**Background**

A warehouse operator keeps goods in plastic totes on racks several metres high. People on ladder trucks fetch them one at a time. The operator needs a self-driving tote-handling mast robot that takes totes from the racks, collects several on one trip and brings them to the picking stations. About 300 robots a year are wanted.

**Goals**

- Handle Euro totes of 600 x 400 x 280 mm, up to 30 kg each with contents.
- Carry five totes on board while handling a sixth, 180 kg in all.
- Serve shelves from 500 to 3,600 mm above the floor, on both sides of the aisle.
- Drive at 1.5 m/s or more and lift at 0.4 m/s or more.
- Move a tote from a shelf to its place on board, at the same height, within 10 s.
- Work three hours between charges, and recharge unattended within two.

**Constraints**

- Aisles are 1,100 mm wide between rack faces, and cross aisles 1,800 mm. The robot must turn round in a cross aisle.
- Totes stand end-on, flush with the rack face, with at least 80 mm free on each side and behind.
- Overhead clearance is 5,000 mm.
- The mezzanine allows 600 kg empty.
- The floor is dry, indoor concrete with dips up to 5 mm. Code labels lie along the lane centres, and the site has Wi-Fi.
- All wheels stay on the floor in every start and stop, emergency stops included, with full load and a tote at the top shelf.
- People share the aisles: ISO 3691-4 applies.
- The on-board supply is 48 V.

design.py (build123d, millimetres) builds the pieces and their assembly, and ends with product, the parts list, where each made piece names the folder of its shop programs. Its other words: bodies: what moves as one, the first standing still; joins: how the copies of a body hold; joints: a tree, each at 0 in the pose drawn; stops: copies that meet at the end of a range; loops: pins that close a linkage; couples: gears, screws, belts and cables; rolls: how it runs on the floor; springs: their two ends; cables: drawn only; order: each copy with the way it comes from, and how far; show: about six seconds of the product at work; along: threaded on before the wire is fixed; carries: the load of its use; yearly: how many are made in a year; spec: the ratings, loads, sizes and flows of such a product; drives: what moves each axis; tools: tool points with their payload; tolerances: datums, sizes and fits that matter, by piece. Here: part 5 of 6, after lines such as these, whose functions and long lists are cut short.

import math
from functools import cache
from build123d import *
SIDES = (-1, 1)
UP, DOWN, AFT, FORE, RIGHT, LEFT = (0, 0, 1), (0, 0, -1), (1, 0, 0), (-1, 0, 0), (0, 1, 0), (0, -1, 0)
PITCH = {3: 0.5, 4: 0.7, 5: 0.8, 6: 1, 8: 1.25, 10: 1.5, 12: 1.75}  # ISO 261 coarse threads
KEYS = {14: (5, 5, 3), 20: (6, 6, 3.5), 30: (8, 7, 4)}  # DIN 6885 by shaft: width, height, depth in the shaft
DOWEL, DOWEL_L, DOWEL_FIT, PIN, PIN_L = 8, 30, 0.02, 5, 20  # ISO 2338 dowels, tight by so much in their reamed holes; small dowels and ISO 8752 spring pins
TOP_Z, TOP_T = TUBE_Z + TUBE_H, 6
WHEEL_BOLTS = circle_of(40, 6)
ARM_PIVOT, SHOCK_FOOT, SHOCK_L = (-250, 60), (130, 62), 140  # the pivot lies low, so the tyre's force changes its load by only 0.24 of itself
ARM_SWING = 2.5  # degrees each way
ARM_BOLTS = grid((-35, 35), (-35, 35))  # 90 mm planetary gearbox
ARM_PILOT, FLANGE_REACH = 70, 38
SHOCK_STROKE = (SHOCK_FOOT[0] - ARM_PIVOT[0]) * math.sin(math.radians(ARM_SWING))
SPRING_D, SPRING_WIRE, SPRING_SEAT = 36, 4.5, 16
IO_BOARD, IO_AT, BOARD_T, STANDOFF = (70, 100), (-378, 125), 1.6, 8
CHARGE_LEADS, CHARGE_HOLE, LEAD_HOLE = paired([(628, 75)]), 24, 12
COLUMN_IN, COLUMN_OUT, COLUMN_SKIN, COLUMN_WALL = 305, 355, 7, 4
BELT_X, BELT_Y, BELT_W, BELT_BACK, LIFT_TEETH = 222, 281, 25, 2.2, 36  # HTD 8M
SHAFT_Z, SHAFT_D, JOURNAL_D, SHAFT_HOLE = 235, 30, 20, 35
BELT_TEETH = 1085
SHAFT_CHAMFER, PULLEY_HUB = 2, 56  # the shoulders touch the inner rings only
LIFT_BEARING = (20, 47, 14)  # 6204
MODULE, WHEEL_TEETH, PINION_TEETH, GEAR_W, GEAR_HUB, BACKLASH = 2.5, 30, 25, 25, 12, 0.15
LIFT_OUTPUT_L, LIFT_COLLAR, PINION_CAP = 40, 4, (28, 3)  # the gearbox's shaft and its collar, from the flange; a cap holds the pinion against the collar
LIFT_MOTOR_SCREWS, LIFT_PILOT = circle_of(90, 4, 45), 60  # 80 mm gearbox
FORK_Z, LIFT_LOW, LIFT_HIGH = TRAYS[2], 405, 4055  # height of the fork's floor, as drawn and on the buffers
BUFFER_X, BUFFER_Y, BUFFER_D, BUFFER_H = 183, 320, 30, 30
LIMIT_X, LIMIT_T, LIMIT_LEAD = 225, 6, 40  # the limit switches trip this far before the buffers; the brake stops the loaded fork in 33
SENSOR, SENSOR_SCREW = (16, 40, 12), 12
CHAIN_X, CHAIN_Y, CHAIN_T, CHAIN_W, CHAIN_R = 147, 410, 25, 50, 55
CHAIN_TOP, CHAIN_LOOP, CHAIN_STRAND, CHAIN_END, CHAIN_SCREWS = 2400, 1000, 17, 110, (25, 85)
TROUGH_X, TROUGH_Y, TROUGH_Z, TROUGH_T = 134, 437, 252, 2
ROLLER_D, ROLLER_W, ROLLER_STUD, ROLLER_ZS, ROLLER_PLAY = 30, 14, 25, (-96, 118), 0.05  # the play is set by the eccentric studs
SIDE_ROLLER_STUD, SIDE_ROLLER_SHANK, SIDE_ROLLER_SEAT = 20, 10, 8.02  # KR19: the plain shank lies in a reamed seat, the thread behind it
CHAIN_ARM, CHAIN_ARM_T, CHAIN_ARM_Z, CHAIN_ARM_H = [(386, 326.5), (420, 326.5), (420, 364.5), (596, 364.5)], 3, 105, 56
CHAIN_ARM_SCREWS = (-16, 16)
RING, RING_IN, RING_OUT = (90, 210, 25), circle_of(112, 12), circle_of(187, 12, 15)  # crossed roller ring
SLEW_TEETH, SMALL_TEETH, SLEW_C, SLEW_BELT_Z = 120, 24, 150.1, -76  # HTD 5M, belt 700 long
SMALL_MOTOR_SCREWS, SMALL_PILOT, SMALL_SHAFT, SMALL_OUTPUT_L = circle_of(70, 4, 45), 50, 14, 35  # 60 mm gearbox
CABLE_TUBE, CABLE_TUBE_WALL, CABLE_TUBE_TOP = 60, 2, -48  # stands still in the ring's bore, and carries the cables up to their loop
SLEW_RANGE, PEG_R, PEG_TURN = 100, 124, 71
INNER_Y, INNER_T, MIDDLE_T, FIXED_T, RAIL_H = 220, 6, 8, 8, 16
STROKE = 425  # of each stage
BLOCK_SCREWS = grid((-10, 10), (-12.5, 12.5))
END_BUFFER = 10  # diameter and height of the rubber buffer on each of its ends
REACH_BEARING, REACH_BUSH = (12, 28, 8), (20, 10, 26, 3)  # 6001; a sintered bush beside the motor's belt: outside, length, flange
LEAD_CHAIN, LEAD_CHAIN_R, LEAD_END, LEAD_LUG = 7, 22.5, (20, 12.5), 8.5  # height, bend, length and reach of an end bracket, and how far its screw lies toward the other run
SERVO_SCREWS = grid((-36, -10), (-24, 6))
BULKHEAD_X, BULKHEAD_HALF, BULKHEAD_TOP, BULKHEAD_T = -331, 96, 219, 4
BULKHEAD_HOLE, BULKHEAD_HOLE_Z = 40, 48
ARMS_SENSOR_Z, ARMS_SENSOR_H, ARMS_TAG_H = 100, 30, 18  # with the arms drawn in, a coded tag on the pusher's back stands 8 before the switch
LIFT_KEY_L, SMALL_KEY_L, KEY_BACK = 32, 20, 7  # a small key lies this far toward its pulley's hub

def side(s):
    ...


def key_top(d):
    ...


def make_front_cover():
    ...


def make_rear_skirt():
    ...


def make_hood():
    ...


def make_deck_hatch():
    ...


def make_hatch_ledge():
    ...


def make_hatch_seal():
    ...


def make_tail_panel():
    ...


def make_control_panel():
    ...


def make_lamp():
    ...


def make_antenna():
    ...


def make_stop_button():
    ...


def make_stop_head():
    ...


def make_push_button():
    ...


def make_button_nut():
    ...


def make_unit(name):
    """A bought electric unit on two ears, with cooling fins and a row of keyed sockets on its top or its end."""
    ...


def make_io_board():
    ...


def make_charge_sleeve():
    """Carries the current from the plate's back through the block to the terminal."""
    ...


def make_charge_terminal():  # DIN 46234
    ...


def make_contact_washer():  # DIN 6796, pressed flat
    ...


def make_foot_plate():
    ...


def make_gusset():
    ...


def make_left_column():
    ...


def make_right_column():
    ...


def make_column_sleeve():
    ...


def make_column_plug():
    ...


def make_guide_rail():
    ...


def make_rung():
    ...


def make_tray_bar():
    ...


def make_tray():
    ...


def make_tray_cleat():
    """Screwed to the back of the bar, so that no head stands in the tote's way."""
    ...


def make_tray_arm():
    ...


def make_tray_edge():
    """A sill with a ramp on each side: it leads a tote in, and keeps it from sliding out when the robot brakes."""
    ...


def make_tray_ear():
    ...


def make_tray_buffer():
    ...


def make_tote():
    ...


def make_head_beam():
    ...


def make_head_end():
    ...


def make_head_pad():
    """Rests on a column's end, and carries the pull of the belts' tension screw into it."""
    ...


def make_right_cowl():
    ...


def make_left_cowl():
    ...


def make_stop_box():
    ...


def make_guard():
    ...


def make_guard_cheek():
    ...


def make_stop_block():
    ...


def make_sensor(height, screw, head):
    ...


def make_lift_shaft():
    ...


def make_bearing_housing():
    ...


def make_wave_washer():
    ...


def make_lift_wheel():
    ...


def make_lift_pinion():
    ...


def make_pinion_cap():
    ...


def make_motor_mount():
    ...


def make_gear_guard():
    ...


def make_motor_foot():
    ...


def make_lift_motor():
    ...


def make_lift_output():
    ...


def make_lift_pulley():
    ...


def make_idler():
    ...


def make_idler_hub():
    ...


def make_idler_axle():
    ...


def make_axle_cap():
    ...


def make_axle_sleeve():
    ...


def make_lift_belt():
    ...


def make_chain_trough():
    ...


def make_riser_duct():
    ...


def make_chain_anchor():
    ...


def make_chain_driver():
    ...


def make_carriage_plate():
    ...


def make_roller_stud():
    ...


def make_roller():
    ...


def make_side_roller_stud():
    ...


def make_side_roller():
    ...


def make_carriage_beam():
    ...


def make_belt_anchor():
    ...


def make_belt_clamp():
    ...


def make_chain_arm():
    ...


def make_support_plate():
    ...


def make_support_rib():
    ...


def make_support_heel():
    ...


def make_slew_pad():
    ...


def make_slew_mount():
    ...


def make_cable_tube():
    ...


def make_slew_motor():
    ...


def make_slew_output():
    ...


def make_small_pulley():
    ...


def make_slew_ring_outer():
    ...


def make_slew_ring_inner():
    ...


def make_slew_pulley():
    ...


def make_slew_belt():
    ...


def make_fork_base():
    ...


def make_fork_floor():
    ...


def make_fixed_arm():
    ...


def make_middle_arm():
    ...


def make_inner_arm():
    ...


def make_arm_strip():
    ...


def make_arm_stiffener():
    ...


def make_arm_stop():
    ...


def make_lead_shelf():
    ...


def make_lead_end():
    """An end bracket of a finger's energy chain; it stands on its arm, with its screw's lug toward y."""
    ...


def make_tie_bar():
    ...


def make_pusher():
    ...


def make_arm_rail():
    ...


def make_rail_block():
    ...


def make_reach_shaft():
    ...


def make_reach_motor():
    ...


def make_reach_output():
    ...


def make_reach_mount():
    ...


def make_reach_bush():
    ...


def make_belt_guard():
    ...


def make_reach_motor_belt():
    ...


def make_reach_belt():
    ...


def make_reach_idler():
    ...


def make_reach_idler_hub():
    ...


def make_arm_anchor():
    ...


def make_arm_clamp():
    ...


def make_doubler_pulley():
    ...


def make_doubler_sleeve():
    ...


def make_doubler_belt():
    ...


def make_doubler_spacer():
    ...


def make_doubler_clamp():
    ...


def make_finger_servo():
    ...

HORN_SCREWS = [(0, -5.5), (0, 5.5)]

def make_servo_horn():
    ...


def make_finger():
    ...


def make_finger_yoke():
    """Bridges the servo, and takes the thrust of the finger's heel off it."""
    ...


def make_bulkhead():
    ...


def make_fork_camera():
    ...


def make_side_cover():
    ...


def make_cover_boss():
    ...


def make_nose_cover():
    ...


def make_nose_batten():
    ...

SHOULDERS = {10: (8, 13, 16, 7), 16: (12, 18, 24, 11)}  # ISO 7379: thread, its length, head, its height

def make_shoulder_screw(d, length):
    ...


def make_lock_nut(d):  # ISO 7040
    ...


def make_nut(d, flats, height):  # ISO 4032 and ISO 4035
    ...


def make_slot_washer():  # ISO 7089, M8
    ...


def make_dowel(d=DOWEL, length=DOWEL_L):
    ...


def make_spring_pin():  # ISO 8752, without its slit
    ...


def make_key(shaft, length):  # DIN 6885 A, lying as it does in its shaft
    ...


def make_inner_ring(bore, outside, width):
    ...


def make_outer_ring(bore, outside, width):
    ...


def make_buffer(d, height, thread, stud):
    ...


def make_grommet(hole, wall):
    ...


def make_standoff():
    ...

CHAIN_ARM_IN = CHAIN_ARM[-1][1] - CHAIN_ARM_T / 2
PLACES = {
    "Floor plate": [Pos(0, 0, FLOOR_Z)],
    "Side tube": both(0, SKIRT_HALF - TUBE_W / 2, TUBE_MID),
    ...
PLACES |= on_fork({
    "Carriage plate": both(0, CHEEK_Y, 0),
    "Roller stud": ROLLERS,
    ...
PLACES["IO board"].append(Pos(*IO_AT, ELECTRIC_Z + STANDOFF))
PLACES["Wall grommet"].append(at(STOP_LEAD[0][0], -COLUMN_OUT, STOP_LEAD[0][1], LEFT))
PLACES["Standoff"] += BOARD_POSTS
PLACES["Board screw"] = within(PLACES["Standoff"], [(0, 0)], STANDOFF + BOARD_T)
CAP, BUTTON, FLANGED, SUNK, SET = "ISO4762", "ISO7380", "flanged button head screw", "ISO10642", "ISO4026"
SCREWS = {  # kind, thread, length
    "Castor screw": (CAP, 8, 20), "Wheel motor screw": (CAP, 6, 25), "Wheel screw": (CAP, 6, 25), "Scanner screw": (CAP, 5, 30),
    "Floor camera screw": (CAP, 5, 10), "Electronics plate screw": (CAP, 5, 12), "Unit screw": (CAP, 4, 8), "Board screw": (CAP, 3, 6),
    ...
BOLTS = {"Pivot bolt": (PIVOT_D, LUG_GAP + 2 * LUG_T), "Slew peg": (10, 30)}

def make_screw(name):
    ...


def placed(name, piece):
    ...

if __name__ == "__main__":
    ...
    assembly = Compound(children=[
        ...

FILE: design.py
        *placed("Charge sleeve", make_charge_sleeve()),  # Charge sleeve
        *placed("Charge terminal", make_charge_terminal()),  # Charge terminal
        *placed("Contact washer", make_contact_washer()),  # Contact washer
        *placed("Charge nut", make_nut(6, 10, 5.2)),  # Charge nut
        *placed("Dock switch", make_sensor(LIMIT_T, 3, 2)),  # Dock switch
        *placed("Dock switch screw", make_screw("Dock switch screw")),  # Dock switch screw
        *placed("Deck grommet", make_grommet(CHARGE_HOLE, TOP_T)),  # Deck grommet
        *placed("Front cover", make_front_cover()),  # Front cover
        *placed("Rear skirt", make_rear_skirt()),  # Rear skirt
        *placed("Hood", make_hood()),  # Hood
        *placed("Deck hatch", make_deck_hatch()),  # Deck hatch
        *placed("Hatch ledge", make_hatch_ledge()),  # Hatch ledge
        *placed("Ledge screw", make_screw("Ledge screw")),  # Ledge screw
        *placed("Hatch seal", make_hatch_seal()),  # Hatch seal
        *placed("Rim screw", make_screw("Rim screw")),  # Rim screw
        *placed("Tail panel", make_tail_panel()),  # Tail panel
        *placed("Tail panel screw", make_screw("Tail panel screw")),  # Tail panel screw
        *placed("Front cover screw", make_screw("Front cover screw")),  # Front cover screw
        *placed("Rear skirt screw", make_screw("Rear skirt screw")),  # Rear skirt screw
        *placed("Hood screw", make_screw("Hood screw")),  # Hood screw
        *placed("Hatch screw", make_screw("Hatch screw")),  # Hatch screw
        *placed("Control panel", make_control_panel()),  # Control panel
        *placed("Lamp", make_lamp()),  # Lamp
        *placed("Antenna", make_antenna()),  # Antenna
        *placed("Stop button", make_stop_button()),  # Stop button
        *placed("Stop button head", make_stop_head()),  # Stop button head
        *placed("Push button", make_push_button()),  # Push button
        *placed("Button nut", make_button_nut()),  # Button nut
        *placed("Foot plate", make_foot_plate()),  # Foot plate
        *placed("Foot dowel", make_dowel()),  # Foot dowel
        *placed("Gusset", make_gusset()),  # Gusset
        *placed("Foot screw", make_screw("Foot screw")),  # Foot screw
        *placed("Left column", make_left_column()),  # Left column
        *placed("Right column", make_right_column()),  # Right column
        *placed("Column sleeve", make_column_sleeve()),  # Column sleeve
        *placed("Column bolt", make_screw("Column bolt")),  # Column bolt
        *placed("Column nut", make_lock_nut(10)),  # Column nut
        *placed("Guide rail", make_guide_rail()),  # Guide rail
        *placed("Guide screw", make_screw("Guide screw")),  # Guide screw
        *placed("Rung", make_rung()),  # Rung
        *placed("Tray bar", make_tray_bar()),  # Tray bar
        *placed("Bar pin", make_spring_pin()),  # Bar pin
        *placed("Bar screw", make_screw("Bar screw")),  # Bar screw
        *placed("Column plug", make_column_plug()),  # Column plug
        *placed("Tray", make_tray()),  # Tray
        *placed("Tray cleat", make_tray_cleat()),  # Tray cleat
        *placed("Tray arm", make_tray_arm()),  # Tray arm
        *placed("Tray edge", make_tray_edge()),  # Tray edge
        *placed("Tray ear", make_tray_ear()),  # Tray ear
        *placed("Tray buffer", make_tray_buffer()),  # Tray buffer
        *placed("Tray screw", make_screw("Tray screw")),  # Tray screw
        *placed("Tote", make_tote()),  # Tote
        *placed("Head beam", make_head_beam()),  # Head beam
        *placed("Head end", make_head_end()),  # Head end
        *placed("Head pad", make_head_pad()),  # Head pad
        *placed("Left cowl", make_left_cowl()),  # Left cowl
        *placed("Right cowl", make_right_cowl()),  # Right cowl
        *placed("Head screw", make_screw("Head screw")),  # Head screw
        *placed("Stop box", make_stop_box()),  # Stop box
        *placed("Stop box screw", make_screw("Stop box screw")),  # Stop box screw
        *placed("Column grommet", make_grommet(LEAD_HOLE, COLUMN_WALL)),  # Column grommet
        *placed("Guard", make_guard()),  # Guard
        *placed("Guard cheek", make_guard_cheek()),  # Guard cheek
        *placed("Guard screw", make_screw("Guard screw")),  # Guard screw
        *placed("Stop block", make_stop_block()),  # Stop block
        *placed("Stop block screw", make_screw("Stop block screw")),  # Stop block screw
        *placed("Lift buffer", make_buffer(BUFFER_D, BUFFER_H, 8, 20)),  # Lift buffer
        *placed("Limit switch", make_sensor(LIMIT_T, 3, 2)),  # Limit switch
        *placed("Limit switch screw", make_screw("Limit switch screw")),  # Limit switch screw
        *placed("Lift shaft", make_lift_shaft()),  # Lift shaft
        *placed("Lift key", make_key(SHAFT_D, LIFT_KEY_L)),  # Lift key
        *placed("Lift pulley", make_lift_pulley()),  # Lift pulley
        *placed("Lift wheel", make_lift_wheel()),  # Lift wheel
        *placed("Lift pinion", make_lift_pinion()),  # Lift pinion
        *placed("Pinion cap", make_pinion_cap()),  # Pinion cap
        *placed("Pinion screw", make_screw("Pinion screw")),  # Pinion screw
        *placed("Lift set screw", make_screw("Lift set screw")),  # Lift set screw
        *placed("Lift bearing inner", make_inner_ring(*LIFT_BEARING)),  # Lift bearing inner
        *placed("Lift bearing outer", make_outer_ring(*LIFT_BEARING)),  # Lift bearing outer
        *placed("Wave washer", make_wave_washer()),  # Wave washer
        *placed("Bearing housing", make_bearing_housing()),  # Bearing housing
        *placed("Housing screw", make_screw("Housing screw")),  # Housing screw
        *placed("Motor foot", make_motor_foot()),  # Motor foot
        *placed("Motor mount", make_motor_mount()),  # Motor mount
        *placed("Gear guard", make_gear_guard()),  # Gear guard
        *placed("Gear guard screw", make_screw("Gear guard screw")),  # Gear guard screw
        *placed("Motor foot screw", make_screw("Motor foot screw")),  # Motor foot screw
        *placed("Motor foot washer", make_slot_washer()),  # Motor foot washer
        *placed("Motor foot pin", make_dowel(PIN, PIN_L)),  # Motor foot pin
        *placed("Lift motor", make_lift_motor()),  # Lift motor
        *placed("Lift motor output", make_lift_output()),  # Lift motor output
        *placed("Lift motor key", make_key(JOURNAL_D, LIFT_KEY_L)),  # Lift motor key
        *placed("Lift motor screw", make_screw("Lift motor screw")),  # Lift motor screw
        *placed("Idler axle", make_idler_axle()),  # Idler axle
        *placed("Idler", make_idler()),  # Idler
        *placed("Idler hub", make_idler_hub()),  # Idler hub
        *placed("Axle sleeve", make_axle_sleeve()),  # Axle sleeve
        *placed("Axle cap", make_axle_cap()),  # Axle cap
        *placed("Axle screw", make_screw("Axle screw")),  # Axle screw
        *placed("Tension screw", make_screw("Tension screw")),  # Tension screw
        *placed("Lift belt", make_lift_belt()),  # Lift belt

        *placed("Chain trough", make_chain_trough()),  # Chain trough
        *placed("Trough screw", make_screw("Trough screw")),  # Trough screw
        *placed("Riser duct", make_riser_duct()),  # Riser duct
        *placed("Chain anchor", make_chain_anchor()),  # Chain anchor
        *placed("Chain anchor screw", make_screw("Chain anchor screw")),  # Chain anchor screw
        *placed("Chain driver", make_chain_driver()),  # Chain driver
        *placed("Carriage plate", make_carriage_plate()),  # Carriage plate
        *placed("Roller stud", make_roller_stud()),  # Roller stud
        *placed("Roller", make_roller()),  # Roller
        *placed("Roller nut", make_nut(12, 18, 6)),  # Roller nut
        *placed("Side roller stud", make_side_roller_stud()),  # Side roller stud
        *placed("Side roller", make_side_roller()),  # Side roller
        *placed("Carriage beam", make_carriage_beam()),  # Carriage beam
        *placed("Beam dowel", make_dowel()),  # Beam dowel
        *placed("Beam screw", make_screw("Beam screw")),  # Beam screw
        *placed("Belt anchor", make_belt_anchor()),  # Belt anchor
        *placed("Belt anchor screw", make_screw("Belt anchor screw")),  # Belt anchor screw
        *placed("Belt clamp", make_belt_clamp()),  # Belt clamp
        *placed("Belt clamp screw", make_screw("Belt clamp screw")),  # Belt clamp screw
        *placed("Chain arm", make_chain_arm()),  # Chain arm
        *placed("Chain arm screw", make_screw("Chain arm screw")),  # Chain arm screw
        *placed("Chain driver screw", make_screw("Chain driver screw")),  # Chain driver screw
        *placed("Support plate", make_support_plate()),  # Support plate
        *placed("Support rib", make_support_rib()),  # Support rib
        *placed("Support heel", make_support_heel()),  # Support heel
        *placed("Heel screw", make_screw("Heel screw")),  # Heel screw
        *placed("Cable tube", make_cable_tube()),  # Cable tube
        *placed("Tube grommet", make_grommet(CABLE_TUBE - 2 * CABLE_TUBE_WALL, 4)),  # Tube grommet
        *placed("Slew home switch", make_sensor(SENSOR[2], 4, 4)),  # Slew home switch
        *placed("Slew home screw", make_screw("Slew home screw")),  # Slew home screw
        *placed("Slew pad", make_slew_pad()),  # Slew pad
        *placed("Slew mount", make_slew_mount()),  # Slew mount
        *placed("Slew mount screw", make_screw("Slew mount screw")),  # Slew mount screw
        *placed("Support screw", make_screw("Support screw")),  # Support screw
        *placed("Slew motor", make_slew_motor()),  # Slew motor
        *placed("Slew motor output", make_slew_output()),  # Slew motor output
        *placed("Slew motor screw", make_screw("Slew motor screw")),  # Slew motor screw
        *placed("Small pulley", make_small_pulley()),  # Small pulley
        *placed("Small key", make_key(SMALL_SHAFT, SMALL_KEY_L)),  # Small key
        *placed("Small set screw", make_screw("Small set screw")),  # Small set screw
        *placed("Slew ring outer", make_slew_ring_outer()),  # Slew ring outer
        *placed("Slew ring inner", make_slew_ring_inner()),  # Slew ring inner
        *placed("Ring screw", make_screw("Ring screw")),  # Ring screw
        *placed("Slew pulley", make_slew_pulley()),  # Slew pulley
        *placed("Slew belt", make_slew_belt()),  # Slew belt
        *placed("Slew peg", make_shoulder_screw(*BOLTS["Slew peg"])),  # Slew peg
        *placed("Fork base", make_fork_base()),  # Fork base
        *placed("Hub screw", make_screw("Hub screw")),  # Hub screw
        *placed("Fork floor", make_fork_floor()),  # Fork floor
        *placed("Fork floor screw", make_screw("Fork floor screw")),  # Fork floor screw
        *placed("Fixed arm", make_fixed_arm()),  # Fixed arm
        *placed("Fixed arm screw", make_screw("Fixed arm screw")),  # Fixed arm screw
        *placed("Middle arm", make_middle_arm()),  # Middle arm
        *placed("Inner arm", make_inner_arm()),  # Inner arm
        *placed("Arm rail", make_arm_rail()),  # Arm rail
        *placed("Arm rail screw", make_screw("Arm rail screw")),  # Arm rail screw
        *placed("Rail block", make_rail_block()),  # Rail block
        *placed("Middle block screw", make_screw("Middle block screw")),  # Middle block screw
        *placed("Inner block screw", make_screw("Inner block screw")),  # Inner block screw
        *placed("Arm stop", make_arm_stop()),  # Arm stop
        *placed("Arm buffer", make_buffer(END_BUFFER, END_BUFFER, 4, 6)),  # Arm buffer
        *placed("Lead chain", make_lead_end()),  # Lead chain
        *placed("Lead chain end", make_lead_end()),  # Lead chain end
        *placed("Lead shelf", make_lead_shelf()),  # Lead shelf
        *placed("Arm strip", make_arm_strip()),  # Arm strip
        *placed("Strip screw", make_screw("Strip screw")),  # Strip screw
        *placed("Arm stiffener", make_arm_stiffener()),  # Arm stiffener
        *placed("Stiffener screw", make_screw("Stiffener screw")),  # Stiffener screw
        *placed("Spare screw", make_screw("Spare screw")),  # Spare screw
        *placed("Fixed fitting screw", make_screw("Fixed fitting screw")),  # Fixed fitting screw
        *placed("Middle fitting screw", make_screw("Middle fitting screw")),  # Middle fitting screw
        *placed("Inner fitting screw", make_screw("Inner fitting screw")),  # Inner fitting screw
        *placed("Tie bar", make_tie_bar()),  # Tie bar
        *placed("Tie bar screw", make_screw("Tie bar screw")),  # Tie bar screw
        *placed("Pusher", make_pusher()),  # Pusher
        *placed("Pusher screw", make_screw("Pusher screw")),  # Pusher screw
        *placed("Reach shaft", make_reach_shaft()),  # Reach shaft
        *placed("Reach bearing inner", make_inner_ring(*REACH_BEARING)),  # Reach bearing inner
        *placed("Reach bearing outer", make_outer_ring(*REACH_BEARING)),  # Reach bearing outer
        *placed("Reach keeper screw", make_screw("Reach keeper screw")),  # Reach keeper screw
        *placed("Reach mount", make_reach_mount()),  # Reach mount
        *placed("Reach bush", make_reach_bush()),  # Reach bush
        *placed("Belt guard", make_belt_guard()),  # Belt guard
        *placed("Belt guard screw", make_screw("Belt guard screw")),  # Belt guard screw
        *placed("Reach mount screw", make_screw("Reach mount screw")),  # Reach mount screw
        *placed("Reach motor", make_reach_motor()),  # Reach motor
        *placed("Reach motor output", make_reach_output()),  # Reach motor output
        *placed("Reach motor screw", make_screw("Reach motor screw")),  # Reach motor screw
        *placed("Reach motor belt", make_reach_motor_belt()),  # Reach motor belt
        *placed("Reach belt", make_reach_belt()),  # Reach belt
        *placed("Reach idler", make_reach_idler()),  # Reach idler
        *placed("Reach idler hub", make_reach_idler_hub()),  # Reach idler hub
        *placed("Reach idler screw", make_screw("Reach idler screw")),  # Reach idler screw
        *placed("Reach idler nut", make_lock_nut(8)),  # Reach idler nut
        *placed("Arm anchor", make_arm_anchor()),  # Arm anchor
        *placed("Arm anchor screw", make_screw("Arm anchor screw")),  # Arm anchor screw
        *placed("Arm clamp", make_arm_clamp()),  # Arm clamp
        *placed("Arm clamp screw", make_screw("Arm clamp screw")),  # Arm clamp screw
        *placed("Doubler pulley", make_doubler_pulley()),  # Doubler pulley
        *placed("Doubler sleeve", make_doubler_sleeve()),  # Doubler sleeve
        *placed("Doubler bolt", make_screw("Doubler bolt")),  # Doubler bolt
        *placed("Doubler belt", make_doubler_belt()),  # Doubler belt
        *placed("Doubler spacer", make_doubler_spacer()),  # Doubler spacer
        *placed("Doubler clamp", make_doubler_clamp()),  # Doubler clamp
        *placed("Doubler screw", make_screw("Doubler screw")),  # Doubler screw
        *placed("Wall grommet", make_grommet(LEAD_HOLE, FIXED_T)),  # Wall grommet
        *placed("Finger servo", make_finger_servo()),  # Finger servo
        *placed("Servo horn", make_servo_horn()),  # Servo horn
        *placed("Servo screw", make_screw("Servo screw")),  # Servo screw
        *placed("Finger", make_finger()),  # Finger
        *placed("Finger screw", make_screw("Finger screw")),  # Finger screw
        *placed("Finger yoke", make_finger_yoke()),  # Finger yoke
        *placed("Yoke screw", make_screw("Yoke screw")),  # Yoke screw
        *placed("Bulkhead", make_bulkhead()),  # Bulkhead
        *placed("Bulkhead grommet", make_grommet(BULKHEAD_HOLE, BULKHEAD_T)),  # Bulkhead grommet
        *placed("Bulkhead screw", make_screw("Bulkhead screw")),  # Bulkhead screw
        *placed("Fork drive", make_unit("Fork drive")),  # Fork drive
        *placed("Fork drive screw", make_screw("Fork drive screw")),  # Fork drive screw
        *placed("IO board", make_io_board()),  # IO board
        *placed("Standoff", make_standoff()),  # Standoff
        *placed("Fork camera", make_fork_camera()),  # Fork camera
        *placed("Fork camera screw", make_screw("Fork camera screw")),  # Fork camera screw
        *placed("Tote sensor", make_sensor(SENSOR[2], 4, 4)),  # Tote sensor
        *placed("Tote sensor screw", make_screw("Tote sensor screw")),  # Tote sensor screw
        *placed("Arms sensor", make_sensor(ARMS_SENSOR_H, 4, 4)),  # Arms sensor
        *placed("Arms sensor screw", make_screw("Arms sensor screw")),  # Arms sensor screw
        *placed("Arms tag", make_sensor(ARMS_TAG_H, 3, 5)),  # Arms tag
        *placed("Arms tag screw", make_screw("Arms tag screw")),  # Arms tag screw
        *placed("Side cover", make_side_cover()),  # Side cover
        *placed("Cover boss", make_cover_boss()),  # Cover boss
        *placed("Side cover screw", make_screw("Side cover screw")),  # Side cover screw
        *placed("Nose cover", make_nose_cover()),  # Nose cover
        *placed("Nose batten", make_nose_batten()),  # Nose batten
        *placed("Batten screw", make_screw("Batten screw")),  # Batten screw
        *placed("Board screw", make_screw("Board screw")),  # Board screw
    ])


# ---------------------------------------------------------------- the product

def copies(name, *numbers):
    return [f"{name}-{n}" for n in numbers or range(1, len(PLACES[name]) + 1)]


def every(*names):
    return [copy for name in names for copy in copies(name)]


def share(part, parts, *names):
    """One of several equal shares of these pieces' copies: one side's, or one tray's."""
    return [copy for name in names for copy in copies(name)[part * len(PLACES[name]) // parts:(part + 1) * len(PLACES[name]) // parts]]


def place_of(copy):
    name, number = copy.rsplit("-", 1)
    return PLACES[name][int(number) - 1]


def listed(vector):
    return [round(v, 4) for v in vector]


def spot(copy, x=0, y=0, z=0):
    return listed((place_of(copy) * Pos(x, y, z)).position)


def axis_of(copy):
    return listed(place_of(copy).z_axis.direction)


def made(material, finish, *names):
    return {name: {"folder": name.lower().replace(" ", "_"), "material": material, "finish": finish} for name in names}


def bought(what, material, finish, grams, *threads):
    return {"bought": what, "material": material, "finish": finish, "grams": grams} | ({"threads": list(threads)} if threads else {})


def thread(d, start, end, male=False):
    return {"male": male, "d": d, "pitch": PITCH.get(d, 1), "from": list(start), "to": list(end)}


def tapped(points, d, z, depth):
    return [thread(d, (x, y, z), (x, y, z - depth)) for x, y in points]


def stud(d, length, z=0):
    return thread(d, (0, 0, z), (0, 0, z - length), male=True)


def shoulder_screw(d, length):
    size, run = SHOULDERS[d][:2]
    return bought(f"shoulder screw {d} x {length}, M{size}, ISO 7379, 12.9", "steel", "blackened steel", round(0.0062 * d * d * (length + 2.3 * d)), stud(size, run))


def screw(name):
    kind, d, length = SCREWS[name]
    what = f"{kind} M{d}x{length}" + LOCKING.get(name, "")
    return bought(what, "steel", "zinc steel", round(0.0056 * d * d * (length + 1.5 * d), 1), stud(d, length)) if kind == FLANGED else {"bought": what}


def key(shaft, length):
    w, h, _ = KEYS[shaft]
    return bought(f"key DIN 6885 A, {w} x {h} x {length}", "steel", "steel", round(0.0075 * w * h * length))


BLUE, BLACK, GREY, DARK = "#2f72e6 plastic", "black paint", "#c8c8c8 paint", "#1c1c1c plastic"
STEEL, ALU, SECTION = "mild steel S235", "aluminium 6061-T6", "aluminium 6063-T6"
CASTOR = "heavy swivel castor 75 x 36, polyurethane on iron, plate 96 x 80, 250 kg"
WHEEL_MOTOR = "servo gearmotor 48 V 750 W with encoder and 1.4 N m spring brake, 1.1 to 1.7 N m with its scatter, 16:1 planetary gearbox with output flange"  # the strongest brake stays below a wheel's grip in a dusty dip
WHEEL = "drive wheel 200 x 50, polyurethane on steel, 6 holes on 40"
SHOCK = "coil-over shock absorber 140 long, 33 stroke, spring 9 N/mm, 168 free, set to 540 N, bushed eyes 18"  # 960 N on each wheel, and 855 in a dip of 5
LIFT_UNIT = "servo gearmotor 48 V 750 W with multi-turn absolute encoder and 5 N m spring brake, 25:1 planetary gearbox, shaft 20 x 40 in taper roller bearings for 4 kN"  # the motor gives 1.44 kN at the belts; the brake holds three times the loaded fork
SLEW_UNIT = "servo gearmotor 48 V 200 W with multi-turn absolute encoder and spring brake, 25:1 gearbox: 5:1 planetary input stage and 5:1 spiral bevel output in a 65 cube, 12 N m, shaft 14 x 35"
REACH_UNIT = "servo gearmotor 48 V 400 W with multi-turn absolute encoder, 10:1 planetary gearbox, shaft 14 x 35"
FINGER_UNIT = "bus servo 24 V, 2 N m, with position feedback"
FOLLOWER, SIDE_FOLLOWER = "eccentric cam follower 30 x 14, stud M12 x 1.5, throw 0.4, sealed", "cam follower KR19, M8 stud, sealed"
IDLER_UNIT = "toothed idler HTD 8M, 36 teeth, 25 mm belt, flanged, with two sealed ball bearings of 12.7 kN, bore 20"
REACH_IDLER_UNIT = "toothed idler HTD 5M, 24 teeth, 15 mm belt, with bearings on a hub, bore 8"
SLEW_RING = "bolted crossed roller bearing 90 x 210 x 25, static 76.8 kN"
ARM_RAIL = "profile rail and two carriages, miniature 15, standard, 600 long, 4.61 kN"
STOP_BUTTON = "short emergency stop button for a 22.3 hole, red mushroom 40, 2 NC"
LOCKED = ("Board screw", "Chain arm screw", "Chain driver screw", "Chain anchor screw", "Trough screw", "Fork floor screw", "Fork drive screw", "Guard screw", "Tray screw", "Pusher screw", "Bulkhead screw",
          "Doubler bolt", "Tail panel screw", "Stiffener screw", "Spare screw", "Bar screw", "Reach keeper screw", "Belt guard screw", "Gear guard screw", "Limit switch screw", "Doubler screw", "Yoke screw", "Servo screw", "Finger screw", "Belt clamp screw",
          "Castor screw", "Battery screw", "Floor camera screw", "Fork camera screw", "Lift set screw", "Small set screw", "Tension screw",
          "Shock foot bolt", "Shock head bolt", "Motor foot screw", "Pinion screw", "Slew mount screw", "Stop block screw", "Fixed fitting screw", "Middle fitting screw", "Inner fitting screw", "Strip screw", "Arm clamp screw")  # short grips, and screws that hold a setting
LOCKING = {**dict.fromkeys(LOCKED, " with thread lock"), "Guide screw": " 12.9 with thread lock",
           **dict.fromkeys(("Unit screw", "Rim screw", "Ledge screw", "Arms tag screw"), " with nylon locking patch")}  # a dry patch where the screw touches plastic
LEAD_THREAD = tapped([(0, LEAD_LUG)], 4, LEAD_END[1], LEAD_END[1])
CONTACTOR = bought("DC contactor 100 A, 24 V coil, with mirror contact", "PA6", DARK, 400)

PIECES = {
    **made(STEEL, BLACK, "Floor plate", "Top plate", "Side tube", "Cross tube", "Castor tube", "Front skirt", "Tail skirt", "Pivot lug", "Shock tower", "Mast pad", "Castor pad", "Motor pad", "Shelf post", "Deck post", "Rail post"),
    **made(STEEL, BLACK, "Ledge post", "Tail post", "Hatch ledge", "Belt guard", "Gear guard", "Wheel arm", "Pivot boss", "Motor foot", "Motor mount"),
    **made(STEEL, "#9a9a9a paint", "Guard", "Guard cheek", "Tray", "Tray cleat", "Tray arm", "Support plate", "Support rib", "Support heel", "Slew pad"),
    **made(STEEL, GREY, "Foot plate", "Gusset", "Head beam", "Head end", "Head pad", "Left cowl", "Right cowl", "Chain trough", "Chain arm"),
    **made(STEEL, "zinc steel", "Column sleeve", "Stop block", "Axle sleeve", "Pinion cap", "Slew mount", "Belt clamp", "Arm clamp", "Doubler clamp"),
    **made("steel C45", "steel", "Guide rail", "Lift shaft", "Idler axle", "Reach shaft", "Lift wheel", "Lift pinion"),
    **made("steel C45", "blackened steel", "Shock sleeve", "Doubler sleeve"),
    **made(STEEL, "blackened steel", "Axle cap"),
    **made(SECTION, "#d6d7d9 paint", "Left column", "Right column"),  # too long to anodise, so painted silver
    **made(SECTION, "aluminium", "Rung", "Tray bar", "Carriage beam", "Cable tube"),
    **made(ALU, "aluminium", "Scanner riser", "Electronics plate", "Bearing housing", "Carriage plate", "Belt anchor", "Slew pulley", "Fork base", "Reach mount", "Arm anchor", "Doubler spacer", "Tie bar", "Finger yoke", "Arm stop", "Lead shelf", "Arm stiffener"),
    **made(ALU, "#2f72e6 paint", "Deck hatch"),
    **made(ALU, "#161616 paint", "Fixed arm", "Middle arm", "Inner arm"),
    **made("aluminium 5052-H32", "#161616 paint", "Pusher", "Bulkhead", "Tail panel"),
    **made("aluminium 5052-H32", "#4a4a4a paint", "Control panel"),
    **made("stainless steel 304", "stainless steel", "Fork floor", "Finger", "Arm strip"),
    **made("ABS", BLUE, "Front cover", "Rear skirt", "Hood", "Side cover", "Nose cover"),
    **made("ABS", DARK, "Cover boss", "Nose batten", "Tray edge", "Tray ear", "Tray buffer"),
    **made("acetal (POM)", DARK, "Charge block"),
    **made("copper", "copper", "Charge plate", "Charge sleeve"),
    **made("FR4", "green plastic", "Power board", "IO board"),
    **{name: screw(name) for name in SCREWS},
    **{name: shoulder_screw(*size) for name, size in BOLTS.items()},
    "Pivot washer": {"bought": "ISO7089 M12"},
    "Motor foot washer": {"bought": "ISO7089 M8"},
    **dict.fromkeys(("Foot dowel", "Beam dowel"), {"bought": f"ISO2338 {DOWEL}x{DOWEL_L}"}),
    "Motor foot pin": {"bought": f"ISO2338 {PIN}x{PIN_L}"},
    "Bar pin": bought(f"spring pin ISO 8752, {PIN} x {PIN_L}", "spring steel", "blackened steel", 2),
    "Pivot nut": {"bought": "ISO7040 M12"},
    "Column nut": {"bought": "ISO7040 M10"},
    "Charge nut": {"bought": "ISO4032 M6"},
    "Charge terminal": bought("ring terminal DIN 46234, 10 mm2, M6, tinned", "copper", "tin", 2.5),
    "Contact washer": bought("conical washer DIN 6796, M6, 8.6 kN", "spring steel", "zinc steel", 1.4),
    "Wave washer": bought("wave spring washer for bearing 6204, 46.6 x 39.2 x 0.6, 90 N", "spring steel", "steel", 2.3) | {"flexible": True},
    "Roller nut": {"bought": "ISO4035 M12x1.5 with thread lock"},
    "Reach idler nut": {"bought": "ISO7040 M8"},
    "Lift bearing inner": {"bought": "BEARING 6204"},
    "Lift bearing outer": {"bought": "BEARING 6204"},
    "Reach bearing inner": {"bought": "BEARING 6001"},
    "Reach bearing outer": {"bought": "BEARING 6001"},
    "Lift key": key(SHAFT_D, LIFT_KEY_L),
    "Lift motor key": key(JOURNAL_D, LIFT_KEY_L),
    "Small key": key(SMALL_SHAFT, SMALL_KEY_L),
    "End bumper": bought("safety switch edge 22 x 34, EPDM, 24 V, cut and bent to length", "rubber", "black rubber", 900),
    "Side bumper": bought("safety switch edge 22 x 34, EPDM, 24 V, cut to length", "rubber", "black rubber", 850),
    "Castor plate": bought(CASTOR, "steel", "zinc steel", 330),
    "Castor fork": bought(CASTOR, "steel", "blackened steel", 430),
    "Castor wheel": bought(CASTOR, "rubber", "#c0281e plastic", 560),
    "Pivot bush": bought("flanged plain bush 16 x 18 x 12, flange 24, plastic", "acetal (POM)", "#4a4a4a plastic", 2),
    "Reach bush": bought("flanged sintered bush 14 x 20 x 10, flange 26 x 3", "sintered bronze", "brass", 15),
    "Wheel motor": bought(WHEEL_MOTOR, "steel", BLACK, 6400, *tapped(ARM_BOLTS, 6, 0, 14)),
    "Wheel motor output": bought(WHEEL_MOTOR, "steel", "steel", 1000, *tapped(WHEEL_BOLTS, 6, FLANGE_REACH, 16)),
    "Wheel hub": bought(WHEEL, "steel", "zinc steel", 3250),
    "Tyre": bought(WHEEL, "rubber", "#c0281e plastic", 600),
    "Shock body": bought(SHOCK, "steel", "blackened steel", 170),
    "Shock rod": bought(SHOCK, "steel", "chrome", 110),
    "Shock spring": bought(SHOCK, "spring steel", "red paint", 170),
    "Scanner": bought("safety laser scanner 24 V 4 W, 270 degrees, two switching outputs, switchable fields", "PC", DARK, 350),
    "Floor camera": bought("floor-code camera 5 W with ring light, Ethernet with PoE", "aluminium", DARK, 300),
    "Computer": bought("fanless industrial computer 24 V 40 W with Wi-Fi, two CAN ports and three Ethernet ports, two with PoE", "aluminium", "#4a4a4a paint", 1200),
    "Safety controller": bought("modular safety controller 24 V 10 W, 16 two-channel inputs, speed monitor for 3 encoders, 6 two-channel and 8 single outputs, Ethernet", "PC", "yellow plastic", 800),
    "Sounder": bought("warning sounder 24 V 1 W, 95 dB", "ABS", DARK, 60),
    "Converter": bought("DC-DC converter 48 V to 24 V, 15 A, 360 W", "aluminium", "aluminium", 500),
    "Contactor": CONTACTOR,
    "Charge contactor": CONTACTOR,
    "Precharge relay": bought("relay 60 V DC 5 A, 24 V coil, with force-guided contacts", "PA6", DARK, 45),
    "Stop relay": bought("two-channel safety relay 24 V, force-guided, two paths of 8 A and a feedback contact", "PA6", "yellow plastic", 150),
    "Main fuse": bought("bolted fuse 80 A, 58 V DC, in its covered holder", "PA6", DARK, 90),
    "Charge fuse": bought("bolted fuse 40 A, 58 V DC, in its covered holder", "PA6", DARK, 90),
    "Battery fuse block": bought("covered fuse block 58 V DC with two blade fuses, 15 A and 2 A", "PA6", DARK, 60),
    "Control fuse block": bought("covered fuse block 32 V DC with return bar and eight blade fuses, 3 A to 7.5 A", "PA6", DARK, 180),
    "Cable duct": bought("slotted wiring duct 25 x 60, self-adhesive, cut to 225", "PVC", DARK, 70),
    "Riser duct": bought("wiring duct 40 x 25 with lid, self-adhesive, 2000 long", "PVC", "#c8c8c8 plastic", 520),
    "Base drive": bought("servo drive 48 V, 20 A, 60 A peak, CANopen, with 24 V logic supply, brake output on a supply of its own, encoder output and safe torque off", "aluminium", "#4a4a4a paint", 520),
    "Fork drive": bought("servo drive 48 V, 10 A, 30 A peak, CANopen, with 24 V logic supply, brake output, encoder output and safe torque off", "aluminium", "#4a4a4a paint", 300),
    "Brake resistor": bought("braking resistor 2 ohm, 200 W, 2 kW for 5 s, aluminium clad, with thermal switch", "aluminium", "aluminium", 550),
    "Precharge resistor": bought("precharge resistor 100 ohm, 25 W, aluminium clad", "aluminium", "aluminium", 25),
    "Battery": bought("lithium iron phosphate battery 48 V 42 Ah, 15 cells in series, charged to 54 V, with protection board, thermistors and CAN", "steel", "#30343a paint", 25000),
    "Standoff": bought("brass hexagon spacer M3 x 8 with 6 mm stud", "brass", "brass", 2, stud(3, 6), *tapped([(0, 0)], 3, STANDOFF, 6)),
    "Hatch seal": bought("self-adhesive EPDM foam tape 30 x 1.5, cut to length", "foam", "black rubber", 12),
    "Deck grommet": bought("push-in cable grommet for a 24 mm hole", "rubber", "black rubber", 2),
    "Column grommet": bought("push-in cable grommet for a 12 mm hole, 4 long", "rubber", "black rubber", 1),
    "Wall grommet": bought("push-in cable grommet for a 12 mm hole, 8 long", "rubber", "black rubber", 1),
    "Bulkhead grommet": bought("push-in cable grommet for a 40 mm hole", "rubber", "black rubber", 3),
    "Tube grommet": bought("push-in cable grommet for a 56 mm hole", "rubber", "black rubber", 6),
    "Column plug": bought("push-in rubber blanking plug for a 14 mm hole", "rubber", "#d6d7d9 plastic", 1),
    "Lamp": bought("LED signal lamp 24 V 3 W, self-adhesive", "PC", "white plastic", 50),
    "Antenna": bought("flush Wi-Fi antenna 2.4 and 5 GHz, self-adhesive", "ABS", DARK, 30),
    "Stop button": bought(STOP_BUTTON, "PA6", "#d8d8d8 plastic", 35, stud(22, 16)),
    "Stop button head": bought(STOP_BUTTON, "PA6", "#d81e1e plastic", 15),
    "Push button": bought("lit push button 22 mm, 24 V, 1 NO", "PA6", "#8a8a8a plastic", 25, stud(22, 16)),
    "Button nut": bought("panel nut M22 x 1", "PA6", DARK, 2, *tapped([(0, 0)], 22, 5, 5)),
    "Stop box": bought("one-button enclosure 66 x 66 x 48, 22 mm hole", "ABS", "#d8d8d8 plastic", 110),
    "Tote": bought("Euro container 600 x 400 x 280", "PP", "#8c8c8c plastic", 2600) | {"prop": True},
    "Lift buffer": bought("rubber stop buffer 30 x 30, M8 stud 20 mm, 100 N/mm", "rubber", "black rubber", 45, stud(8, 20)),
    "Arm buffer": bought("rubber stop buffer 10 x 10, 70 Shore A, M4 stud 6 mm", "rubber", "black rubber", 3, stud(4, 6)),
    "Lead chain": bought("micro energy chain 9 x 7, bend radius 22, 290 long, with its upper end bracket", "PA6", DARK, 16, *LEAD_THREAD),
    "Lead chain end": bought("end bracket for micro energy chain 9 x 7", "PA6", DARK, 4, *LEAD_THREAD),
    "Limit switch": bought("flat inductive safety switch 24 V, two switching outputs, 4 mm range", "PBT-GF30", "#e08a1e plastic", 10),
    "Dock switch": bought("flat inductive proximity switch 24 V, PNP, 4 mm range", "PBT-GF30", "#e08a1e plastic", 10),
    "Slew home switch": bought("inductive safety switch 24 V, two switching outputs, 4 mm range, 16 x 40 x 12", "PBT-GF30", "#e08a1e plastic", 20),
    "Tote sensor": bought("flat photoelectric sensor 24 V, PNP, with background suppression", "PBT-GF30", DARK, 20),
    "Arms sensor": bought("coded RFID safety switch 24 V, PL e, two switching outputs, on within 12 mm, off beyond 18", "PBT-GF30", DARK, 40),
    "Arms tag": bought("coded tag for an RFID safety switch", "PBT-GF30", DARK, 15),
    "Fork camera": bought("tote-code camera 3 W with ring light, Ethernet with PoE", "aluminium", DARK, 110),
    "Lift motor": bought(LIFT_UNIT, "steel", BLACK, 6300, *tapped(LIFT_MOTOR_SCREWS, 6, 0, 15)),
    "Lift motor output": bought(LIFT_UNIT, "steel", "steel", 170, *tapped([(0, 0)], 6, LIFT_OUTPUT_L, 16)),
    "Slew motor": bought(SLEW_UNIT, "steel", BLACK, 4100, *tapped(SMALL_MOTOR_SCREWS, 5, 0, 12.5)),
    "Slew motor output": bought(SLEW_UNIT, "steel", "steel", 100),
    "Reach motor": bought(REACH_UNIT, "steel", BLACK, 2200, *tapped(SMALL_MOTOR_SCREWS, 5, 0, 12.5)),
    "Reach motor output": bought(REACH_UNIT, "steel", "steel", 90),
    "Finger servo": bought(FINGER_UNIT, "aluminium", DARK, 65, *(thread(3, (s * 10, v, u), (s * 5, v, u)) for s in SIDES for u, v in SERVO_SCREWS)),
    "Servo horn": bought(FINGER_UNIT, "aluminium", "aluminium", 5, *tapped(HORN_SCREWS, 3, 0, 4.9)),
    "Lift pulley": bought("timing pulley HTD 8M, 36 teeth, 25 mm belt, bore 30, keyway", "steel", "blackened steel", 1400, thread(6, (PULLEY_HUB / 2, 0, -21), (key_top(SHAFT_D), 0, -21))),
    "Small pulley": bought("timing pulley HTD 5M, 24 teeth, 15 mm belt, bore 14, keyway", "aluminium", "aluminium", 55, thread(4, (14, 0, -14), (key_top(SMALL_SHAFT), 0, -14))),
    "Idler": bought(IDLER_UNIT, "aluminium", "aluminium", 530),
    "Idler hub": bought(IDLER_UNIT, "steel", "steel", 90),
    "Reach idler": bought(REACH_IDLER_UNIT, "aluminium", "aluminium", 55),
    "Reach idler hub": bought(REACH_IDLER_UNIT, "steel", "steel", 16),
    "Doubler pulley": bought("toothed idler HTD 3M, 24 teeth, 9 mm belt, with bearings, bore 8", "aluminium", "aluminium", 14),
    "Lift belt": bought(f"timing belt HTD 8M, 25 wide, steel cords, open, {8 * BELT_TEETH} long, {BELT_TEETH} teeth", "rubber", "#d0d0d0 plastic", 1400),
    "Slew belt": bought("timing belt HTD 5M, 15 wide, endless, 700 long, 140 teeth", "rubber", "black rubber", 39),
    "Reach motor belt": bought("timing belt HTD 5M, 15 wide, endless, 300 long, 60 teeth", "rubber", "black rubber", 17),
    "Reach belt": bought("timing belt HTD 5M, 15 wide, steel cords, open, 1280 long", "rubber", "black rubber", 75),
    "Doubler belt": bought("timing belt HTD 3M, 9 wide, steel cords, open, 1230 long", "rubber", "black rubber", 27),
    "Roller stud": bought(FOLLOWER, "steel", "steel", 50, stud(12, ROLLER_STUD - 12, -12) | {"pitch": 1.5}),
    "Roller": bought(FOLLOWER, "steel", "steel", 50),
    "Side roller stud": bought(SIDE_FOLLOWER, "steel", "steel", 15, stud(8, SIDE_ROLLER_STUD - SIDE_ROLLER_SHANK, -SIDE_ROLLER_SHANK)),
    "Side roller": bought(SIDE_FOLLOWER, "steel", "steel", 15),
    "Slew ring outer": bought(SLEW_RING, "steel", "steel", 3041),
    "Slew ring inner": bought(SLEW_RING, "steel", "steel", 1859, *tapped(RING_IN, 8, RING[2], RING[2])),
    "Arm rail": bought(ARM_RAIL, "steel", "steel", 630),
    "Rail block": bought(ARM_RAIL, "steel", "steel", 59, *tapped(BLOCK_SCREWS, 3, RAIL_H, 5)),
    "Chain anchor": bought("fixed end bracket with 2080 of energy chain 25 x 50, bend radius 55", "PA6", "#c8c8c8 plastic", 60,  # the bracket's weight, without the 1 kg of links
                           *(thread(5, (0, TROUGH_Y - CHAIN_Y, -v), (0, CHAIN_W / 2 - 8, -v)) for v in CHAIN_SCREWS)),
    "Chain driver": bought("energy chain end bracket, moving", "PA6", DARK, 40, *(thread(5, (0, CHAIN_Y - CHAIN_ARM_IN - CHAIN_ARM_T, v - CHAIN_ARM_H / 2), (0, CHAIN_W / 2 - 8, v - CHAIN_ARM_H / 2)) for v in CHAIN_ARM_SCREWS)),
}

HANDS = list(enumerate(("left", "right")))
CASTOR_NAMES = [f"{end} {hand} castor" for _, hand in HANDS for end in ("front", "rear")]
DOUBLER_SET = ("Doubler spacer", "Doubler clamp", "Doubler screw")
FIXED_FITTINGS = copies("Arm stop", 1, 2, 3, 4) + copies("Lead chain", 1, 2)
MIDDLE_FITTINGS = copies("Arm stop", 5, 6, 7, 8, 9, 10) + copies("Lead chain", 3, 4) + share(0, 2, "Lead chain end", "Lead shelf")
INNER_FITTINGS = copies("Arm stop", 11, 12) + share(1, 2, "Lead chain end", "Lead shelf")
BODIES = {
    "frame": copies("Top plate"),
    "lift shaft": every("Lift shaft", "Lift key", "Lift pulley", "Lift wheel", "Lift set screw", "Lift bearing inner"),
    "lift pinion": every("Lift motor output", "Lift motor key", "Lift pinion", "Pinion cap", "Pinion screw"),
    "carriage": every("Carriage plate", "Roller stud", "Roller nut", "Side roller stud", "Carriage beam", "Beam dowel", "Beam screw", "Belt anchor", "Belt anchor screw", "Belt clamp", "Belt clamp screw", "Chain arm", "Chain arm screw", "Chain driver", "Chain driver screw",
                      "Support plate", "Support rib", "Support heel", "Heel screw", "Support screw", "Cable tube", "Tube grommet", "Slew home switch", "Slew home screw",
                      "Slew pad", "Slew mount", "Slew mount screw", "Slew motor", "Slew motor screw", "Slew ring outer", "Ring screw", "Slew belt") + copies("Slew peg", 1, 2),
    "slew pinion": ["Slew motor output-1", "Small pulley-1", "Small key-1", "Small set screw-1"],
    "fork": every("Slew ring inner", "Slew pulley", "Fork base", "Hub screw", "Fork floor", "Fork floor screw", "Fixed arm", "Fixed arm screw", "Fixed fitting screw", "Reach bearing outer", "Reach mount", "Reach mount screw", "Reach motor", "Reach motor screw",
                  "Reach motor belt", "Reach belt", "Reach bush", "Belt guard", "Belt guard screw", "Reach keeper screw", "Reach idler hub", "Reach idler screw", "Reach idler nut",
                  "Bulkhead", "Bulkhead grommet", "Bulkhead screw", "Fork drive", "Fork drive screw", "Fork camera", "Fork camera screw", "Tote sensor", "Tote sensor screw", "Arms sensor", "Arms sensor screw",
                  "Side cover", "Cover boss", "Side cover screw", "Nose cover", "Nose batten", "Batten screw")
            + share(0, 2, "Arm rail", "Arm rail screw", "IO board") + copies("Standoff", 1, 2, 3, 4) + copies("Board screw", 1, 2, 3, 4) + share(2, 3, *DOUBLER_SET) + copies("Slew peg", 3) + copies("Wall grommet", 1, 2) + FIXED_FITTINGS,
    "reach pinion": ["Reach motor output-1", "Small pulley-2", "Small key-2", "Small set screw-2"],
    "reach shaft": every("Reach shaft", "Reach bearing inner") + [copy for name in ("Small pulley", "Small key", "Small set screw") for copy in copies(name, 3, 4, 5)],
    "middle arms": every("Middle arm", "Middle block screw", "Middle fitting screw", "Tie bar", "Tie bar screw", "Arm anchor", "Arm anchor screw", "Arm clamp", "Arm clamp screw", "Doubler sleeve", "Doubler bolt", "Doubler belt")
                   + share(0, 2, "Rail block", "Arm buffer") + share(1, 2, "Arm rail", "Arm rail screw") + copies("Wall grommet", 3, 4) + MIDDLE_FITTINGS,
    "inner arms": every("Inner arm", "Inner block screw", "Inner fitting screw", "Arm strip", "Strip screw", "Arm stiffener", "Stiffener screw", "Spare screw",
                        "Pusher", "Pusher screw", "Arms tag", "Arms tag screw", "Finger servo", "Servo screw", "Finger yoke", "Yoke screw")
                  + share(1, 2, "Rail block", "Arm buffer") + share(0, 3, *DOUBLER_SET) + share(1, 3, *DOUBLER_SET) + INNER_FITTINGS,
}
JOINTS, STOPS, LOOPS, SPRINGS = [], [], [], []


def hinge(name, on, copy, *carried, **more):
    """A body that turns about the z axis of its first copy."""
    BODIES.setdefault(name, [copy, *carried])
    JOINTS.append({"name": name, "type": "hinge", "on": on, "moves": name, "at": spot(copy), "axis": axis_of(copy)} | more)


def slide(name, on, moves, axis, ends, first, last, **more):
    JOINTS.append({"name": name, "type": "slide", "on": on, "moves": moves, "axis": list(axis), "at": spot(first[0]), "range": list(ends)} | more)
    STOPS.extend({"joint": name, "at": end, "between": list(pair)} for end, pair in zip(ends, (first, last)))


for n, name in enumerate(CASTOR_NAMES, 1):
    hinge(name, "frame", f"Castor fork-{n}")
    hinge(f"{name} wheel", name, f"Castor wheel-{n}")
for k, hand in HANDS:
    arm, shock, rod, n = f"{hand} wheel arm", f"{hand} shock", f"{hand} shock rod", k + 1
    hinge(arm, "frame", *share(k, 2, "Pivot boss", "Wheel arm", "Pivot bush", "Wheel motor", "Wheel motor screw", "Shock foot bolt"), f"Shock sleeve-{n}", axis=list(RIGHT), range=[-ARM_SWING, ARM_SWING])
    hinge(f"{hand} wheel", arm, *share(k, 2, "Tyre", "Wheel hub", "Wheel motor output", "Wheel screw"), axis=list(RIGHT))
    hinge(shock, "frame", f"Shock body-{n}", f"Shock spring-{n}", at=spot(f"Shock body-{n}", z=SHOCK_L), axis=list(RIGHT))
    BODIES[rod] = [f"Shock rod-{n}"]
    slide(rod, shock, rod, UP, (-SHOCK_STROKE, SHOCK_STROKE), *[(f"Shock rod-{n}", f"Shock body-{n}")] * 2)
    LOOPS.append({"between": [rod, arm], "at": spot(f"Shock rod-{n}"), "axis": list(RIGHT)})
    SPRINGS.append({"copy": f"Shock spring-{n}", "from": [rod, spot(f"Shock spring-{n}")], "to": [shock, spot(f"Shock spring-{n}", z=SHOCK_L - 2 * SPRING_SEAT)]})
slide("lift", "frame", "carriage", UP, (LIFT_LOW - FORK_Z, LIFT_HIGH - FORK_Z), ("Carriage plate-1", "Lift buffer-1"), ("Carriage plate-1", "Lift buffer-2"))
hinge("lift shaft", "frame", "Lift shaft-1")
hinge("lift pinion", "frame", "Lift motor output-1")
for name in ("Roller", "Side roller"):
    for n, copy in enumerate(copies(name), 1):
        hinge(f"{name.lower()} {n}", "carriage", copy)
JOINTS.append({"name": "slew", "type": "hinge", "on": "carriage", "moves": "fork", "at": spot("Slew ring inner-1"), "axis": list(UP), "range": [-SLEW_RANGE, SLEW_RANGE]})
hinge("slew pinion", "carriage", "Slew motor output-1")
# The arms also run out toward the mast, at slew 0; but the pusher meets the tote on that tray, so their whole stroke is listed toward the racks
slide("reach", "fork", "middle arms", AFT, (0, STROKE), ("Arm buffer-1", "Arm stop-1"), ("Arm buffer-2", "Arm stop-2"), after={"slew": 90})
slide("inner reach", "middle arms", "inner arms", AFT, (0, STROKE), ("Arm buffer-5", "Arm stop-5"), ("Arm buffer-6", "Arm stop-6"), after={"slew": 90})
hinge("reach shaft", "fork", "Reach shaft-1")
hinge("reach pinion", "fork", "Reach motor output-1")
for k, hand in HANDS:
    hinge(f"{hand} idler", "frame", f"Idler-{k + 1}", axis=list(RIGHT))
    hinge(f"{hand} reach idler", "fork", f"Reach idler-{k + 1}", axis=list(RIGHT))
    for n, end in enumerate(("rear", "front"), 2 * k + 1):
        hinge(f"{hand} {end} doubler", "middle arms", f"Doubler pulley-{n}")
    hinge(f"{hand} finger", "inner arms", *share(k, 2, "Servo horn", "Finger", "Finger screw"), axis=[SIDES[k], 0, 0], range=[0, 90])


def belt_turns(teeth, pitch):
    """Degrees of a pulley for each mm of its belt."""
    return 360 / (teeth * pitch)


COUPLES = [
    {"follows": "lift shaft", "drive": "lift", "ratio": belt_turns(LIFT_TEETH, 8), "between": ["Lift pulley-1", "Belt clamp-1"], "belt": "Lift belt-1"},
    {"follows": "lift pinion", "drive": "lift shaft", "ratio": -WHEEL_TEETH / PINION_TEETH, "between": ["Lift pinion-1", "Lift wheel-1"]},
    {"follows": "slew pinion", "drive": "slew", "between": ["Small pulley-1", "Slew pulley-1"], "belt": "Slew belt-1"},
    {"follows": "reach shaft", "drive": "reach", "ratio": belt_turns(SMALL_TEETH, 5), "between": ["Small pulley-4", "Arm clamp-1"], "belt": "Reach belt-1"},
    {"follows": "reach pinion", "drive": "reach shaft", "between": ["Small pulley-2", "Small pulley-3"], "belt": "Reach motor belt-1"},
    {"follows": "inner reach", "drive": "left rear doubler", "ratio": -1 / belt_turns(SMALL_TEETH, 3), "between": ["Doubler clamp-1", "Doubler pulley-1"], "belt": "Doubler belt-1"},
]
for k, hand in HANDS:
    n = k + 1
    COUPLES += [
        {"follows": f"{hand} idler", "drive": "lift", "ratio": belt_turns(LIFT_TEETH, 8), "between": [f"Idler-{n}", f"Belt clamp-{n}"], "belt": f"Lift belt-{n}"},
        {"follows": f"{hand} reach idler", "drive": "reach", "ratio": belt_turns(SMALL_TEETH, 5), "between": [f"Reach idler-{n}", f"Arm clamp-{n}"], "belt": f"Reach belt-{n}"},
        *({"follows": f"{hand} {end} doubler", "drive": "reach", "ratio": SIDES[k] * belt_turns(SMALL_TEETH, 3), "between": [f"Doubler pulley-{m}", f"Doubler clamp-{n + 4}"], "belt": f"Doubler belt-{n}"} for m, end in enumerate(("rear", "front"), 2 * k + 1)),
    ]


def joined(how, one, many):
    return [[copy, one, how] for copy in many]


def pairs(how, first, second):
    """Joins each of the second copies to its share of the first."""
    return [[copy, second[n * len(second) // len(first)], how] for n, copy in enumerate(first)]


FRAME_TUBES = every("Side tube", "Cross tube", "Castor tube", "Front skirt", "Tail skirt")
DECK_WELDS = every("Shock tower", "Mast pad", "Castor pad", "Motor pad", "Shelf post", "Deck post", "Rail post", "Ledge post", "Tail post")

JOINS = [
    *joined("weld", "Floor plate-1", FRAME_TUBES), *joined("weld", "Top plate-1", FRAME_TUBES + DECK_WELDS),
    *(join for other in ("Floor plate-1", "Cross tube-2", "Top plate-1") for join in joined("weld", other, copies("Pivot lug"))), ["Hatch seal-1", "Hatch ledge-1", "glue"],
    *pairs("weld", copies("Pivot boss"), copies("Wheel arm")), *pairs("weld", copies("Gusset"), copies("Foot plate")), *pairs("weld", copies("Tray arm"), copies("Tray")),
    *pairs("weld", copies("Tray cleat"), copies("Tray")), *pairs("weld", copies("Tray arm"), copies("Tray cleat")), *joined("weld", "Guard-1", copies("Guard cheek")),
    *joined("weld", "Head beam-1", every("Head end", "Head pad", "Left cowl", "Right cowl")), ["Motor mount-1", "Motor foot-1", "weld"],
    *joined("weld", "Support plate-1", every("Support rib", "Support heel", "Slew pad")), *pairs("weld", copies("Support heel"), copies("Support rib")), ["Cable tube-1", "Support plate-1", "glue"],
    *joined("press", "Cable tube-1", copies("Tube grommet")), *joined("press", "Carriage beam-1", copies("Beam dowel")), *joined("press", "Mast pad-2", copies("Foot dowel")), *joined("press", "Motor foot-1", copies("Motor foot pin")),
    *(join for k in (0, 1) for join in pairs("press", share(k, 2, "Bar pin"), every("Rung", "Tray bar"))),
    *joined("glue", "Top plate-1", every("End bumper", "Side bumper", "Cable duct")), ["Riser duct-1", "Chain trough-1", "glue"], *joined("glue", "Front cover-1", every("Lamp", "Antenna")),
    *(join for name in ("Tray edge", "Tray ear", "Tray buffer") for join in pairs("glue", copies(name), copies("Tray"))),
    *pairs("glue", copies("Cover boss"), copies("Side cover")), ["Nose batten-1", "Nose cover-1", "glue"],
    *joined("press", "Top plate-1", copies("Deck grommet")), *joined("press", "Left column-1", copies("Column grommet") + copies("Wall grommet", 5)),
    *pairs("press", copies("Wall grommet", 1, 2, 3, 4), every("Fixed arm", "Middle arm")), ["Bulkhead grommet-1", "Bulkhead-1", "press"], *pairs("press", copies("Column plug"), every("Left column", "Right column")),
    *pairs("press", copies("Pivot bush"), copies("Pivot boss")), ["Reach bush-1", "Reach mount-1", "press"],
    *joined("press", "Lift shaft-1", copies("Lift bearing inner")), *joined("press", "Idler axle-1", copies("Idler hub")),
    *joined("press", "Reach shaft-1", copies("Reach bearing inner")), *pairs("press", copies("Reach bearing outer"), copies("Fixed arm")),
    *pairs("rests", copies("Tote"), copies("Tray")),
]


# ---------------------------------------------------------------- order of assembly

def put(many, way=UP, travel=100):
    return [{"put": many, "from": list(way), "travel": travel}]


def along(many, *path):
    return [{"put": many, "path": [list(move) for move in path]}]


def endwise(many, travel, sense=1):
    """Each copy comes along its own axis."""
    ways = sorted({tuple(axis_of(copy)) for copy in many})
    return [step for way in ways for step in put([copy for copy in many if tuple(axis_of(copy)) == way], [sense * v for v in way], travel)]


def screwed(many, spare=3):
    names = dict.fromkeys(copy.rsplit("-", 1)[0] for copy in many)
    return [step for name in names for step in endwise([copy for copy in many if copy.startswith(f"{name}-")], spare + (SCREWS[name][2] if name in SCREWS else BOLTS[name][1] + SHOULDERS[BOLTS[name][0]][1]))]


def in_turn(many, way=UP, travel=100):
    return [step for copy in many for step in put([copy], way, travel)]


def wound(many):
    """Open belts are laid round their pulleys; the slew belt is run onto its flangeless wheel, and the reach motor's takes its two loose pulleys, listed the same way"""
    return [{"put": [copy], "in_place": "wound"} for copy in many]


def built(name, steps, *path):
    """What is put together on the bench, and then brought in."""
    return [{"group": name, "steps": steps}, *along([f"@{name}"], *path)]


def sideways(s, far):
    return (0, s * far, 0)


def wheel_steps(k, hand):
    mine, s = lambda *names: share(k, 2, *names), SIDES[k]
    arm = [*put(mine("Wheel arm")), *endwise(mine("Pivot boss"), 40), *endwise(mine("Pivot bush"), 15), *put(mine("Wheel motor", "Wheel motor output"), side(-s), 60),
           *screwed(mine("Wheel motor screw")), *put(mine("Wheel hub", "Tyre"), side(s), 50), *screwed(mine("Wheel screw"))]
    return [*built(f"{hand} drive unit", arm, (0, 0, 260)), *screwed(mine("Pivot bolt")), *endwise(mine("Pivot washer"), 22), *endwise(mine("Pivot nut"), 22),
            *put(mine("Shock body", "Shock rod", "Shock spring"), UP, 200), *endwise(copies("Shock sleeve", k + 1, k + 3), 45), *screwed(mine("Shock foot bolt", "Shock head bolt"))]


def column_steps(k, column):
    """A column with its rail and stops; the two angles of its foot are bolted on last."""
    mine, s = lambda *names: share(k, 2, *names), SIDES[k]
    angles = [step for n, v in enumerate(SIDES, 2 * k + 1) for step in built(f"foot angle {n}", [*put([f"Foot plate-{n}"]), *put([f"Gusset-{n}"])], sideways(s * v, 40))]
    return [*put(copies(column)), *put(mine("Guide rail"), FORE, 30), *screwed(mine("Guide screw")), *endwise(mine("Column sleeve"), 55), *put(mine("Stop block"), side(-s), 60),
            *screwed(mine("Stop block screw")), *endwise(mine("Lift buffer"), 24), *angles, *screwed(mine("Column bolt")), *endwise(mine("Column nut"), 20)]


def keyed(key, hub, screw, travel, sense=1):
    """A key from the side, its hub from the end, and the set screw on the key."""
    return [*put([key], listed(place_of(key).x_axis.direction), 12), *endwise([hub], travel, sense), *screwed([screw])]


def rail_steps(n, s):
    """The n-th rail comes with its two carriages."""
    return [*put(share(n, 4, "Arm rail", "Rail block"), side(-s), 30), *screwed(share(n, 4, "Arm rail screw"))]


def on_side(k, many):
    return [copy for copy in many if spot(copy)[1] * SIDES[k] > 0]


def fitting_steps(k, fittings, screws):
    """Stops, shelves and chain ends are set on an arm's faces, and screwed from the other side."""
    return [*(step for copy in on_side(k, fittings) for step in endwise([copy], 20)), *screwed(on_side(k, copies(screws)))]
